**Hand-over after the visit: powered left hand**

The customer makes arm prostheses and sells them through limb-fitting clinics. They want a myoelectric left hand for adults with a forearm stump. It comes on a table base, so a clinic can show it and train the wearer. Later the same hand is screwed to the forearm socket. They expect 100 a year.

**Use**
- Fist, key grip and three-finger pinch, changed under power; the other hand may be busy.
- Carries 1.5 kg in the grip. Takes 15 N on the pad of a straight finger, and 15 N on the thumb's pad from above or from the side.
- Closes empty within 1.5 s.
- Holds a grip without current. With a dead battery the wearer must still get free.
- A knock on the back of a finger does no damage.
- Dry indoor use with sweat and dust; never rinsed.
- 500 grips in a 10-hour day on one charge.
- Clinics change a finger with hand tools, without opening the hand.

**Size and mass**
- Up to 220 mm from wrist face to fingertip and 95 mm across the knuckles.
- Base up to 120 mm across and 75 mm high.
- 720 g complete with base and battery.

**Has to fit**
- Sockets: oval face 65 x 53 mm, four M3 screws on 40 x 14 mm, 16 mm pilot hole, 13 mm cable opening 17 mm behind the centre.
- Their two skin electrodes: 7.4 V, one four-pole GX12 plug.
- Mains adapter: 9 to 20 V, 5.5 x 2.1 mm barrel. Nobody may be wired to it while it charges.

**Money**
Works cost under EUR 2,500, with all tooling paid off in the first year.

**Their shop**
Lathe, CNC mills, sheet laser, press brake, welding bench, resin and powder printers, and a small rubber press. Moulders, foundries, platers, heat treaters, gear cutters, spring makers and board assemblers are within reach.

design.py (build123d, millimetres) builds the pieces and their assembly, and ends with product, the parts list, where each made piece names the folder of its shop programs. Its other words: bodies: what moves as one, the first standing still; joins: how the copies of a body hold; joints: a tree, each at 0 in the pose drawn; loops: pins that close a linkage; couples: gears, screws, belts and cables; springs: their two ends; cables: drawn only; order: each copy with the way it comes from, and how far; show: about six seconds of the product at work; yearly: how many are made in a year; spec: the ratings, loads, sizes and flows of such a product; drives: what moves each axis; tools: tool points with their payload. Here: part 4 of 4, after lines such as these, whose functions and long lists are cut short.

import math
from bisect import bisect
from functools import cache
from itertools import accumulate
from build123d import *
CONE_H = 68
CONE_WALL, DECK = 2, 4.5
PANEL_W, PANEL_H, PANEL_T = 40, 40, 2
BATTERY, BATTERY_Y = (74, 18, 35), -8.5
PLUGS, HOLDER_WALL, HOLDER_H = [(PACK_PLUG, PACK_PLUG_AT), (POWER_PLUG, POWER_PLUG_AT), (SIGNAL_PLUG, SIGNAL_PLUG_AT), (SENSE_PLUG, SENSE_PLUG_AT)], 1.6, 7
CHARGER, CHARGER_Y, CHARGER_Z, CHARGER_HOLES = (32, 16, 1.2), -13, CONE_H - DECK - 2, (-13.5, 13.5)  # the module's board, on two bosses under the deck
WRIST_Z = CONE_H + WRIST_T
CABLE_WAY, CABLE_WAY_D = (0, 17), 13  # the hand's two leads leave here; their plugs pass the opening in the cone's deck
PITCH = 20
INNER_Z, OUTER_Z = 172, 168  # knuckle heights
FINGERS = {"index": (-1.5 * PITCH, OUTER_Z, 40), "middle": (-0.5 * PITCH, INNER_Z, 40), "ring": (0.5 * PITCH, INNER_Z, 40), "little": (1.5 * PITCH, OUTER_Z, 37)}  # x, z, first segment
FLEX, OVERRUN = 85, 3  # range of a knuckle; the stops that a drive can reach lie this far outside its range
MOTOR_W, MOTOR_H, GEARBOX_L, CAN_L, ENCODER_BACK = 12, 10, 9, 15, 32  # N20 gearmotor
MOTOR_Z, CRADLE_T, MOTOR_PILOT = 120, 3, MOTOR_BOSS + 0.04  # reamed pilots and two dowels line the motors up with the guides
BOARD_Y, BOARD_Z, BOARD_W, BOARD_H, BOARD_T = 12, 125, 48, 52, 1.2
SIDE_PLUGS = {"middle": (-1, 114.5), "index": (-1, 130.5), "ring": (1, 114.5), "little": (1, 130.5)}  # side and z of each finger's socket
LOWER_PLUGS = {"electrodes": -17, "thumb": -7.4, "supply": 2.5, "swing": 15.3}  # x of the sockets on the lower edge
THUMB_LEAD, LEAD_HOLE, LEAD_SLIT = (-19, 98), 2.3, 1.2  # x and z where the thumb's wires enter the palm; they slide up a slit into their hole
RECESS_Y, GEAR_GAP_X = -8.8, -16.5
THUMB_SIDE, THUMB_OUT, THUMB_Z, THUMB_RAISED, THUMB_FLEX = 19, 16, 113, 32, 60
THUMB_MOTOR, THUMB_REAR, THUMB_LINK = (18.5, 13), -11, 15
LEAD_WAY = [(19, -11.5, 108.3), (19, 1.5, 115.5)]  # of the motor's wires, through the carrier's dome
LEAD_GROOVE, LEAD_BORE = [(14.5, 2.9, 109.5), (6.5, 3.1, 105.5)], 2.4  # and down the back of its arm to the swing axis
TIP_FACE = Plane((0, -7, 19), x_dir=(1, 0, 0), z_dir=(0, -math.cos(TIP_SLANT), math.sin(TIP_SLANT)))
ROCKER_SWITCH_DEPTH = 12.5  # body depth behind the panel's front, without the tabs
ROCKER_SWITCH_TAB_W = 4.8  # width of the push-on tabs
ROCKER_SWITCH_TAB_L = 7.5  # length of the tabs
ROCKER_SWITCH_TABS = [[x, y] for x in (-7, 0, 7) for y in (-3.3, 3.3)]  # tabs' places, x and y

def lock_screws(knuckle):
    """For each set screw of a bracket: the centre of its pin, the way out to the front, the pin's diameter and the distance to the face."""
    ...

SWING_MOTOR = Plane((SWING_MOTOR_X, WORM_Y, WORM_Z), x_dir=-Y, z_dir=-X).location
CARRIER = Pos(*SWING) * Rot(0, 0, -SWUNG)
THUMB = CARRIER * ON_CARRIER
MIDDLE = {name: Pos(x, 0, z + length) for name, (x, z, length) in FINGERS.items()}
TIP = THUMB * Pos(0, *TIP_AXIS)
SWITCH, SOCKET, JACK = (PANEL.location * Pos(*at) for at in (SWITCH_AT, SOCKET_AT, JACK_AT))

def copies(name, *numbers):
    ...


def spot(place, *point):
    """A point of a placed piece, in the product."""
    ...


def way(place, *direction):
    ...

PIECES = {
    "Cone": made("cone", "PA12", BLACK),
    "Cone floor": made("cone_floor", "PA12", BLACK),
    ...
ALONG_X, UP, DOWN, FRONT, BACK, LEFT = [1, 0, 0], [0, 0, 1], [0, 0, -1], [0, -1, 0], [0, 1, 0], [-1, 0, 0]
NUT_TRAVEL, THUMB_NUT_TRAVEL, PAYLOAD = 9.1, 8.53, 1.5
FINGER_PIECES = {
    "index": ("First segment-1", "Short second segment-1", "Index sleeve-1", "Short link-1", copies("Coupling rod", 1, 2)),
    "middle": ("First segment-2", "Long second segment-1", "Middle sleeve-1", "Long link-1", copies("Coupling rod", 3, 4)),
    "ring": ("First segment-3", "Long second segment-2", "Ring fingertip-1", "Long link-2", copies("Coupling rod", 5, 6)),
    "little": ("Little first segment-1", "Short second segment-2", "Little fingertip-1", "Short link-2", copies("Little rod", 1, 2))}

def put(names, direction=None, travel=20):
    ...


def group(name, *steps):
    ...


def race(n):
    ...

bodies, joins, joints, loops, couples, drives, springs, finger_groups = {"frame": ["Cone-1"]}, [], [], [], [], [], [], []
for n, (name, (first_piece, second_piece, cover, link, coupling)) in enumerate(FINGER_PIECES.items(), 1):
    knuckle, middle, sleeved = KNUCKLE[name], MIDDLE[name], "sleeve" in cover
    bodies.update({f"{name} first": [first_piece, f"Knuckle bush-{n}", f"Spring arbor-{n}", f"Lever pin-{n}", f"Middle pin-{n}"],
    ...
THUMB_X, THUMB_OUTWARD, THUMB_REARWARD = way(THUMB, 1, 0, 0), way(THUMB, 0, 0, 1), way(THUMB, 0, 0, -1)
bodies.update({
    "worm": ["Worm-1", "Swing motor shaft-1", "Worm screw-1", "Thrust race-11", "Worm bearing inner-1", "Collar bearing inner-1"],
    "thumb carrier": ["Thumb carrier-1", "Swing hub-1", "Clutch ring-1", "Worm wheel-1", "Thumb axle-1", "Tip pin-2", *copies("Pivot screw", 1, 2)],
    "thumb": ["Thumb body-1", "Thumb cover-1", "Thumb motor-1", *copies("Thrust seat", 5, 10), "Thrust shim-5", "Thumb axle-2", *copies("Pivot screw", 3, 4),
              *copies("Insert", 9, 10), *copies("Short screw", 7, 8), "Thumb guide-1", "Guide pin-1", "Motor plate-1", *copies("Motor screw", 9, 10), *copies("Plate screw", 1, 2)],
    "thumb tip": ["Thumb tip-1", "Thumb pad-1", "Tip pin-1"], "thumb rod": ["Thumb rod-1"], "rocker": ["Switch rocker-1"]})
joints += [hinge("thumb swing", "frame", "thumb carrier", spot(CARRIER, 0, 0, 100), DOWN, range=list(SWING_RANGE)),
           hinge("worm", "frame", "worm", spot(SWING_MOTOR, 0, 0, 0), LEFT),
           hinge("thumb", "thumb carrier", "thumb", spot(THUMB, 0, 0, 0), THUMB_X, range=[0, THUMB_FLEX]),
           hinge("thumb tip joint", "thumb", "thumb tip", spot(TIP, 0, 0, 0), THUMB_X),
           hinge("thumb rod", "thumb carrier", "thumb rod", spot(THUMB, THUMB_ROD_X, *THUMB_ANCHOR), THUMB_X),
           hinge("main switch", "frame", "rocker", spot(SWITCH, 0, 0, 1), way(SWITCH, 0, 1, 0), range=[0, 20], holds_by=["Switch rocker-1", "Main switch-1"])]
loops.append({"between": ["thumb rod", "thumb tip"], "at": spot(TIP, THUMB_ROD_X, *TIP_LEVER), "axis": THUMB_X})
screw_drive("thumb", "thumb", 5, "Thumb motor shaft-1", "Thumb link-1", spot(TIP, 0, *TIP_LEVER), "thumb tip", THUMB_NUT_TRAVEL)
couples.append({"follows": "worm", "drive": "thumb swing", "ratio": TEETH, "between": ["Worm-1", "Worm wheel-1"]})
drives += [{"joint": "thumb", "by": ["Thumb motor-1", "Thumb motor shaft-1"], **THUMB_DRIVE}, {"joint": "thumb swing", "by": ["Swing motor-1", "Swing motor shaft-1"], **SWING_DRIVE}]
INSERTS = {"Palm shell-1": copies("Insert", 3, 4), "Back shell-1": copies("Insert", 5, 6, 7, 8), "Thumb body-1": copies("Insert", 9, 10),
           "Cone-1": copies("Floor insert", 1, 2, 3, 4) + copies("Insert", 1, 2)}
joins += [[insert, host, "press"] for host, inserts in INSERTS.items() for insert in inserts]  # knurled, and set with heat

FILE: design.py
joins += [["Thumb axle-1", "Thumb carrier-1", "press"], ["Tip pin-2", "Thumb carrier-1", "press"], ["Thumb axle-2", "Thumb body-1", "press"],
          ["Tip pin-1", "Thumb tip-1", "press"], ["Thumb pad-1", "Thumb tip-1", "snap"], *[[dowel, "Chassis-1", "press"] for dowel in copies("Cradle dowel", 1, 2)],
          ["Clutch ring-1", "Swing hub-1", "press"], ["Worm wheel-1", "Clutch ring-1", "press"],  # 18 N on the pad pushes the thumb aside, which also frees a pinch without power
          ["Worm bearing inner-1", "Worm-1", "press"], ["Collar bearing inner-1", "Worm-1", "press"], ["Guide pin-1", "Thumb body-1", "press"], ["Swing dowel-1", "Wrist plate-1", "press"],
          ["Main switch-1", "Cone-1", "snap"], ["Wrist grommet-1", "Wrist plate-1", "snap"], *[[f"{plug} plug-1", "Cone-1", "glue"] for plug in ("Battery", "Power", "Signal", "Thermistor")],
          ["Battery-1", "Cone floor-1", "glue"]]  # by foam tape in its pocket, so that it can be changed
# Spindles, nut guides, worm, finger springs and link pins run in grease
# Hub, worm, lock, motor, plate, ear and pivot screws and the swing bolt go in with medium threadlocker, which is not listed as a join


def mount_finger(name):
    """The motor runs the nut on; then both pins go in from the hand's edge."""
    n = list(FINGERS).index(name) + 1
    return put(f"@{name} finger", UP, 45), put([f"Knuckle pin-{n}", f"Anchor pin-{n}"], LEFT if FINGERS[name][0] < 0 else ALONG_X, 45)


ORDER = [
    *finger_groups,
    group("finger drives", put("Motor cradle-1"), put("Ear screw-1", UP, 10),
          *[put([f"Gearmotor-{n}", f"Gearmotor shaft-{n}"], DOWN, 30) for n in (1, 2, 3, 4)], put(copies("Motor screw", *range(1, 9)), UP, 15),
          *[step for n in (1, 2, 3, 4) for step in (put(race(n + 5), UP, 12), put(f"Spindle-{n}", UP, 12), put(race(n), UP, 30), put(f"Thrust shim-{n}", UP, 30))]),
    group("thumb drive", put("Motor plate-1"), put(["Thumb motor-1", "Thumb motor shaft-1"], THUMB_REARWARD, 12), put(copies("Motor screw", 9, 10), THUMB_OUTWARD, 15),
          put(race(10), THUMB_OUTWARD, 12), put("Spindle-5", THUMB_OUTWARD, 12), put(race(5), THUMB_OUTWARD, 30), put("Thrust shim-5", THUMB_OUTWARD, 30),
          put("Thumb guide-1", THUMB_OUTWARD, 40), put(copies("Plate screw", 1, 2), THUMB_REARWARD, 35), put("Hub screw-5", way(THUMB, 0, 1, 0), 10)),
    group("thumb pull", put("Drive nut-5"), put("Thumb link-1", THUMB_OUTWARD, 10), put("Nut pin-5", THUMB_X, 8)),
    group("thumb end", put("Thumb tip-1"), put("@thumb pull", THUMB_REARWARD), put("Thumb rod-1", THUMB_REARWARD), put("Tip pin-1", THUMB_X, 25),
          put("Thumb pad-1", way(TIP * TIP_FACE.location, 0, 0, 1), 6)),
    group("thumb", put("Thumb body-1"), put(INSERTS["Thumb body-1"], THUMB_REARWARD, 8), put("@thumb drive", THUMB_OUTWARD, 80), put("Guide pin-1", THUMB_X, 30),
          put("Thumb cover-1", THUMB_REARWARD, 8), put(copies("Short screw", 7, 8), THUMB_REARWARD, 10),
          put("@thumb end", THUMB_OUTWARD, 70), put("Thumb axle-2", THUMB_X, 32), put("Thumb carrier-1", THUMB_REARWARD, 35), put(["Thumb axle-1", "Tip pin-2"], way(THUMB, -1, 0, 0), 32),
          put(copies("Pivot screw", 1, 3), way(THUMB, -1, 0, 0), 10), put(copies("Pivot screw", 2, 4), THUMB_X, 10)),
    group("swing motor", put("Motor plate-2"), put(["Swing motor-1", "Swing motor shaft-1"], ALONG_X, 12), put(copies("Motor screw", 11, 12), LEFT, 15), put(race(11), LEFT, 12)),
    group("worm shaft", put("Worm-1"), put(["Worm bearing inner-1", "Worm bearing outer-1"], LEFT, 6), put(["Collar bearing inner-1", "Collar bearing outer-1"], ALONG_X, 12)),
    group("slip wheel", put("Swing hub-1"), put("Clutch ring-1", DOWN, 10), put("Worm wheel-1", DOWN, 10)),
    group("worm gear", put("Swing housing-1"), put("Pad shim-1", ALONG_X, 30), put("Thrust pad-1", ALONG_X, 30), put("@worm shaft", ALONG_X, 30), put("@swing motor", ALONG_X, 12),
          put(copies("Plate screw", 3, 4), ALONG_X, 40), put("Worm screw-1", UP, 8), put("@slip wheel", FRONT, 22)),
    group("wrist", put("Wrist plate-1"), put(["Wrist grommet-1", "Swing dowel-1"], UP, 8), put("@worm gear", UP), put("Swing bolt-1", DOWN, 58),
          put(copies("Swing screw", 1, 2), UP), put("Swing cover-1", UP, 50), put(copies("Case screw", 1, 2), UP), put("@thumb", UP, 45)),
    group("palm", put("Palm shell-1"), put(INSERTS["Palm shell-1"], FRONT, 8), put("Palm pad-1", FRONT, 8), put(copies("Cover screw", 1, 2), FRONT, 10)),
    group("back", put("Back shell-1"), put(INSERTS["Back shell-1"], BACK, 8)),
    group("hand", put("Chassis-1"), put(["Index bracket-1", *copies("Inner bracket", 1, 2, 3), "Little bracket-1"], UP, 10), put(copies("Bracket screw", *range(1, 11)), DOWN, 12),
          put(copies("Cradle dowel", 1, 2), DOWN, 8), put("@finger drives", DOWN, 45), put(copies("Cradle screw", 1, 2, 3), DOWN), put(copies("Hub screw", 1, 2, 3, 4), BACK, 8),
          put("Spine-1", BACK, 10), put(copies("Frame screw", 3, 4, 5, 6), BACK, 12), put("Control board-1", BACK, 10), put(copies("Short screw", 1, 2, 3, 4), BACK, 10),
          put("@palm", FRONT, 35), put([*copies("Short screw", 5, 6), "Shell screw-1"], FRONT),
          {"put": ["@wrist"], "path": [[0, 0, -13], [0, -60, 0]]}, put(copies("Frame screw", 1, 2), DOWN, 12),  # every lead is plugged in now, while the back is open
          put("@back", BACK, 30), put(copies("Shell screw", 2, 3, 4, 5), BACK), put("Back cover-1", BACK, 8), put(copies("Cover screw", 3, 4, 5, 6), BACK, 10)),
    group("floor", put("Cone floor-1"), put("Battery-1", UP)),
    put("Cone-1"), put(INSERTS["Cone-1"], DOWN, 15), put("Charger-1", DOWN, 15), put(copies("Short screw", 9, 10), DOWN, 10),
    put(["Battery plug-1", "Power plug-1", "Signal plug-1", "Thermistor plug-1"], DOWN, 22), put(["Main switch-1", "Switch rocker-1"], way(SWITCH, 0, 0, 1), 25),
    put("Charging jack-1", way(JACK, 0, 0, 1), 18), put("Jack nut-1", way(JACK, 0, 0, -1), 12),
    put("Electrode socket-1", way(SOCKET, 0, 0, -1), 14), put("Socket nut-1", way(SOCKET, 0, 0, 1), 10),
    put("@hand", UP), put(copies("Wrist screw", 1, 2, 3, 4), DOWN, 12), put("@floor", DOWN, 55), put(copies("Floor screw", 1, 2, 3, 4), DOWN, 12),
    # The fingers go on last, as they are changed: with every shell in place
    *[step for name in ("middle", "ring", "index", "little") for step in mount_finger(name)],
    put(copies("Lock screw", 1, 3, 5, 7, 9), FRONT, 15), put(copies("Lock screw", 2, 4, 6, 8, 10), list(lock_screws(INNER_Z)[1][1]), 15),
    put(["Ring fingertip-1", "Little fingertip-1"], UP, 45), put("Index sleeve-1", UP, 80), put("Middle sleeve-1", UP, 80)]


def lead(d, colour, *points):
    """A cable through (point, direction) pairs on the frame, or (body, point, direction)."""
    return {"d": d, "finish": f"{colour} plastic", "through": [[p[0] if len(p) == 3 else "frame", list(p[-2]), list(p[-1])] for p in points]}


def lower_plug(name, aside=0):
    return (LOWER_PLUGS[name] + aside, PLUG_Y, BOARD_Z - BOARD_H / 2 + 0.5), UP


def finger_lead(name):
    side, z = SIDE_PLUGS[name]
    x, low, plug = FINGERS[name][0], MOTOR_Z - GEARBOX_L - CAN_L - 2.5, ((side * (BOARD_W / 2 - 0.5), PLUG_Y, z), (-side, 0, 0))
    if abs(x) > PITCH:
        return lead(2, "grey", ((x - side, MOTOR_W / 2, low), (0, 1, 1)), ((side * 31, 9.5, 106), UP), ((side * 32, 10.5, 120), UP), plug)
    return lead(2, "grey", ((x - side * 2, MOTOR_W / 2, low), BACK), ((side * 17, 13.2, low), (side, 0, 0)), ((side * 30.5, PLUG_Y, 106.5), UP), plug)


def thumb_lead(s):
    """One of the thumb motor's two wires. It is threaded through the carrier before it is soldered, and is potted there and in the palm's wall, so it slides nowhere.
    It crosses each joint in a free bow that is longer than the joint's widest span, and the swing close to its axis."""
    y, z, (x, high) = THUMB_MOTOR[0], THUMB_REAR - 1.8, THUMB_LEAD
    bore, groove = (Vector(end) - start for start, end in (LEAD_WAY, LEAD_GROOVE))
    carried = lambda at, along, *aside: ("thumb carrier", spot(CARRIER * Pos(*aside), *at), way(CARRIER, *Vector(along).normalized()))
    return lead(0.9, "white", ("thumb", spot(THUMB, -4 * s, y - 0.9, z), way(THUMB, 0, -1, 0)), ("thumb", spot(THUMB, -4 * s, 11.5, z), way(THUMB, 0, -1, 0)),
                carried((THUMB_SIDE, -11.5, 101.5), (0, -0.7, 0.7), 10 * s, 0, 0), carried((THUMB_SIDE, -15, 105), (-0.9 * s, 0.1, 0.3), 5 * s, 0, 0),
                *[carried(at, bore, 0.5 * s, 0, 0) for at in LEAD_WAY], carried((18.6, 5.7, 113.5), (-0.25, 0, -1), 0.5 * s, 0, 0),
                *[carried(at, groove, 0.2 * s, 0, -0.45 * s) for at in LEAD_GROOVE], carried((-0.5, 4.4, 101.5), DOWN, 0.45 * s, 0, 0),
                ((x - 4.5, RECESS_Y - 2.2, high + 0.5 * s), ALONG_X), ((x, RECESS_Y + 0.3, high + 0.5 * s), BACK),
                ((-22.6, 8, 95 + 0.5 * s), BACK), ((-17, 12, 91 + 0.5 * s), ALONG_X), lower_plug("thumb", -0.75 * s))


def through_wrist(dx, dy):
    """A lead's way down through the grommet and the cone's deck."""
    return [((CABLE_WAY[0] + dx, CABLE_WAY[1] + dy, z), DOWN) for z in (WRIST_Z + 4, CONE_H - DECK)]


def from_board(name, aside=0):
    return lower_plug(name, aside)[0], DOWN


def at_charger(x):
    return (x, CHARGER_Y + CHARGER[1] / 2 - 1.5, CHARGER_Z - CHARGER[2]), UP


def over_plug(n, dy, along):
    """A terminal of the half of a plug that is fixed in the cone."""
    (_, _, long), (x, y, z) = PLUGS[n]
    return (x, y + dy, z + long), along


def under_plug(n, dy=0):
    x, y, z = PLUGS[n][1]
    return (x, y + dy, z), UP


def plus_tab(x, out=1):
    """A tab of the switch's upper pole, at its edge."""
    return spot(SWITCH, x, ROCKER_SWITCH_TABS[1][1] + ROCKER_SWITCH_TAB_W / 2, TAB_END + 2), way(SWITCH, 0, out, 0)


def minus_tab(x, out=-1):
    return behind(SWITCH, x, ROCKER_SWITCH_TABS[0][1], TAB_END, out)


def behind(place, x, y, z, out=-1):
    """A terminal of a part on the panel."""
    return spot(place, x, y, z), way(place, 0, 0, out)


PLUG_Y, TAB_END, PACK_BACK = BOARD_Y + BOARD_T + 1, -ROCKER_SWITCH_DEPTH - ROCKER_SWITCH_TAB_L, BATTERY_Y + BATTERY[1] / 2
PACK, POWER, SIGNAL, SENSE = range(len(PLUGS))
# Rails:
#   pack       7.4 V, 10 A from the battery through its protection board, its plug, the main switch (which is the stop), the hand's power plug and J1; fuse F1, 7 A
#   motors     the pack, pulsed to 6 V by U2 to U4 (DRV8833, two bridges each); a motor takes 0.4 A rated, and its shunt limits it to 1.33 A, which is 1 A from the pack: 6.1 A for all six
#   logic      3.3 V, 0.08 A from U5, for the controller U1 and the five Hall encoders
#   charging   9 to 20 V from the jack to the charger, which gives 8.4 V, 1 A and reads the pack's thermistor, insulated from the cells. The switch changes both poles of the pack over:
#              off, it is on the charger, and hand and electrodes are cut off from it; on, the jack is dead
# Leads:
#   index, middle     U2, J2 and J3, six cores each: motor, 3.3 V, ground, encoder A and B; a finger homes on its shut stop
#   ring, little      U3, J4 and J5, likewise
#   thumb swing       U4, J6, likewise; it homes on its stop, also after its clutch has slipped
#   thumb flexion     U4, J7, two wires. A shunt in the motor's own lead carries its current in drive, decay and braking; U6 (INA241) amplifies it clear of the PWM,
#                     U7 filters out the commutator's ripple and squares it for a timer of U1: 450 pulses a mm. The count is set to zero at each opening, on the stop
#   electrodes        J8, four cores through the signal plug: pack through the resettable fuse F2 (0.1 A), ground, open, close
#   battery           two cores through its plug, whose third pole stays empty, and the thermistor's two through their own;
#                     all are long enough to be plugged in with the floor lying beside the cone
# The leads plug into latching sockets; at the motors, the wrist and the panel they are soldered and potted with silicone for relief, which is not drawn
CABLES = [
    *[finger_lead(name) for name in FINGERS],
    lead(2, "grey", (spot(SWING_MOTOR, 0, MOTOR_H / 2, -GEARBOX_L - CAN_L - 2.5), (-0.8, 0.2, 0.6)), ((7, 3.5, 86.3), BACK), ((10.5, 14.5, 89), (1, 0.4, 0.5)), lower_plug("swing")),
    thumb_lead(-1), thumb_lead(1),
    lead(1.6, "red", from_board("supply", 1), *through_wrist(0.3, 1.3), ((-12, 18.5, 56), (-1, 0, -0.3)), ((-21, 18, 40), DOWN), ((-21, 16, 21), DOWN), under_plug(POWER, 2.5)),
    lead(1.6, "black", from_board("supply", -1), *through_wrist(-1.3, 0), ((-12, 15.5, 56), (-1, 0, -0.3)), ((-21, 13, 40), DOWN), ((-21, 11, 21), DOWN), under_plug(POWER, -2.5)),
    lead(2, "grey", from_board("electrodes"), ((-9, 15, 87), (1, 0, -0.6)), *through_wrist(0.8, -1), ((10, 16.5, 55), (1, 0, -0.5)), ((18, 15, 40), DOWN), ((17, 14, 21), DOWN),
         under_plug(SIGNAL)),
    lead(3, "black", ((-14, PACK_BACK, 23), BACK), ((-15, 14, 14), (0, 0.8, -0.6)), ((-4, 30, 10), ALONG_X), ((18, 18, 9.5), (1, -0.8, 0)), under_plug(PACK)),
    lead(1.2, "white", ((-10.5, PACK_BACK, 23), BACK), ((-11.5, 14, 14), (0, 0.8, -0.6)), ((-4, 26.5, 10), ALONG_X), ((16, 15, 9.5), (1, -0.8, 0)), ((32, 6, 12), (1, 0, 0.2)),
         under_plug(SENSE)),
    lead(1.6, "red", over_plug(PACK, 3.5, UP), ((22, 12, 50), LEFT), ((7, 9, 51), LEFT), plus_tab(0, -1)),
    lead(1.6, "black", over_plug(PACK, 0, UP), ((24.5, 9, 46.5), LEFT), ((13, 4, 37), (-0.8, 0, -0.6)), minus_tab(0, 1)),
    lead(1.2, "white", over_plug(SENSE, 0, UP), ((36, 4, 46), (-1, -0.2, 0.6)), ((20, 0, 50), (-1, -0.7, 0.4)), at_charger(9)),
    lead(1.6, "red", plus_tab(-7), ((0, 12.5, 54), LEFT), ((-22, 10.5, 51), (-1, 0.1, -0.3)), over_plug(POWER, 2.5, DOWN)),
    lead(1.6, "black", minus_tab(-7), ((6, 5.5, 41), UP), ((-3, 6, 50), LEFT), ((-22, 7, 49), LEFT), over_plug(POWER, -2.5, DOWN)),
    lead(1.2, "red", plus_tab(7), at_charger(1)),
    lead(1.2, "black", minus_tab(7), ((-6, 5.5, 41), (0, -0.4, 1)), at_charger(-2)),
    *[lead(1.2, colour, behind(JACK, x, 0, -13), ((-13 - x, 12, 27), (-0.1, -0.5, 1)), ((-12 - x, 4, 46), (0.1, -0.5, 1)), at_charger(-8 - x)) for x, colour in ((1.5, "red"), (-1.5, "black"))],
    lead(2, "grey", behind(SOCKET, 0, 0, -PANEL_T - 10), ((13, 19, 30), (0.3, 0, 1)), ((19, 22, 39), (1, 0.5, 0)), over_plug(SIGNAL, 0, DOWN))]


def fingers(*angles):
    return dict(zip(FINGERS, angles))


product = {
    "name": "Myoelectric prosthetic hand",
    "yearly": 100,
    "pieces": PIECES,
    "bodies": bodies,
    "joins": joins,
    "joints": joints,
    "loops": loops,
    "couples": couples,
    "springs": springs,
    "drives": drives,
    # A 1.5 kg load in the grip lies on the four fingers, and the thumb bears a finger's share
    "tools": [*[{"on": pieces[1], "at": spot(MIDDLE[name], 0, -6, 30), "payload_kg": PAYLOAD / 4} for name, pieces in FINGER_PIECES.items()],
              {"on": "Thumb tip-1", "at": spot(TIP * TIP_FACE.location, 0, 0, 0), "payload_kg": PAYLOAD / 4}],
    "cables": CABLES,
    "order": ORDER,
    "show": [{"move": {"main switch": 20}, "seconds": 0.2},
             {"move": {**fingers(65, FLEX, FLEX, FLEX), "thumb swing": 65}, "seconds": 1.6},  # fist
             {"move": {"thumb": 50}, "seconds": 1.2},  # key grip
             {"move": {"thumb": 0}, "seconds": 1.2},
             {"move": {"index": 10, "middle": 10, "thumb swing": -8}, "seconds": 1.4},
             {"move": {"index": 48, "middle": 48, "thumb": 22}, "seconds": 0.8},  # tripod pinch
             {"move": {**fingers(0, 0, 0, 0), "thumb": 0, "thumb swing": 0}, "seconds": 1.6}],
    "spec": {"grams": 720, "volts": 7.4, "size": [108, None, 268],
             "loads": [{"on": "Long second segment-2", "newtons": 15, "way": BACK, "at": spot(MIDDLE["ring"], 0, -6, 40)},
                       *[{"on": "Thumb tip-1", "newtons": 15, "way": push, "at": spot(TIP * TIP_FACE.location, 0, 0, 0)} for push in (DOWN, THUMB_X)]]},
}
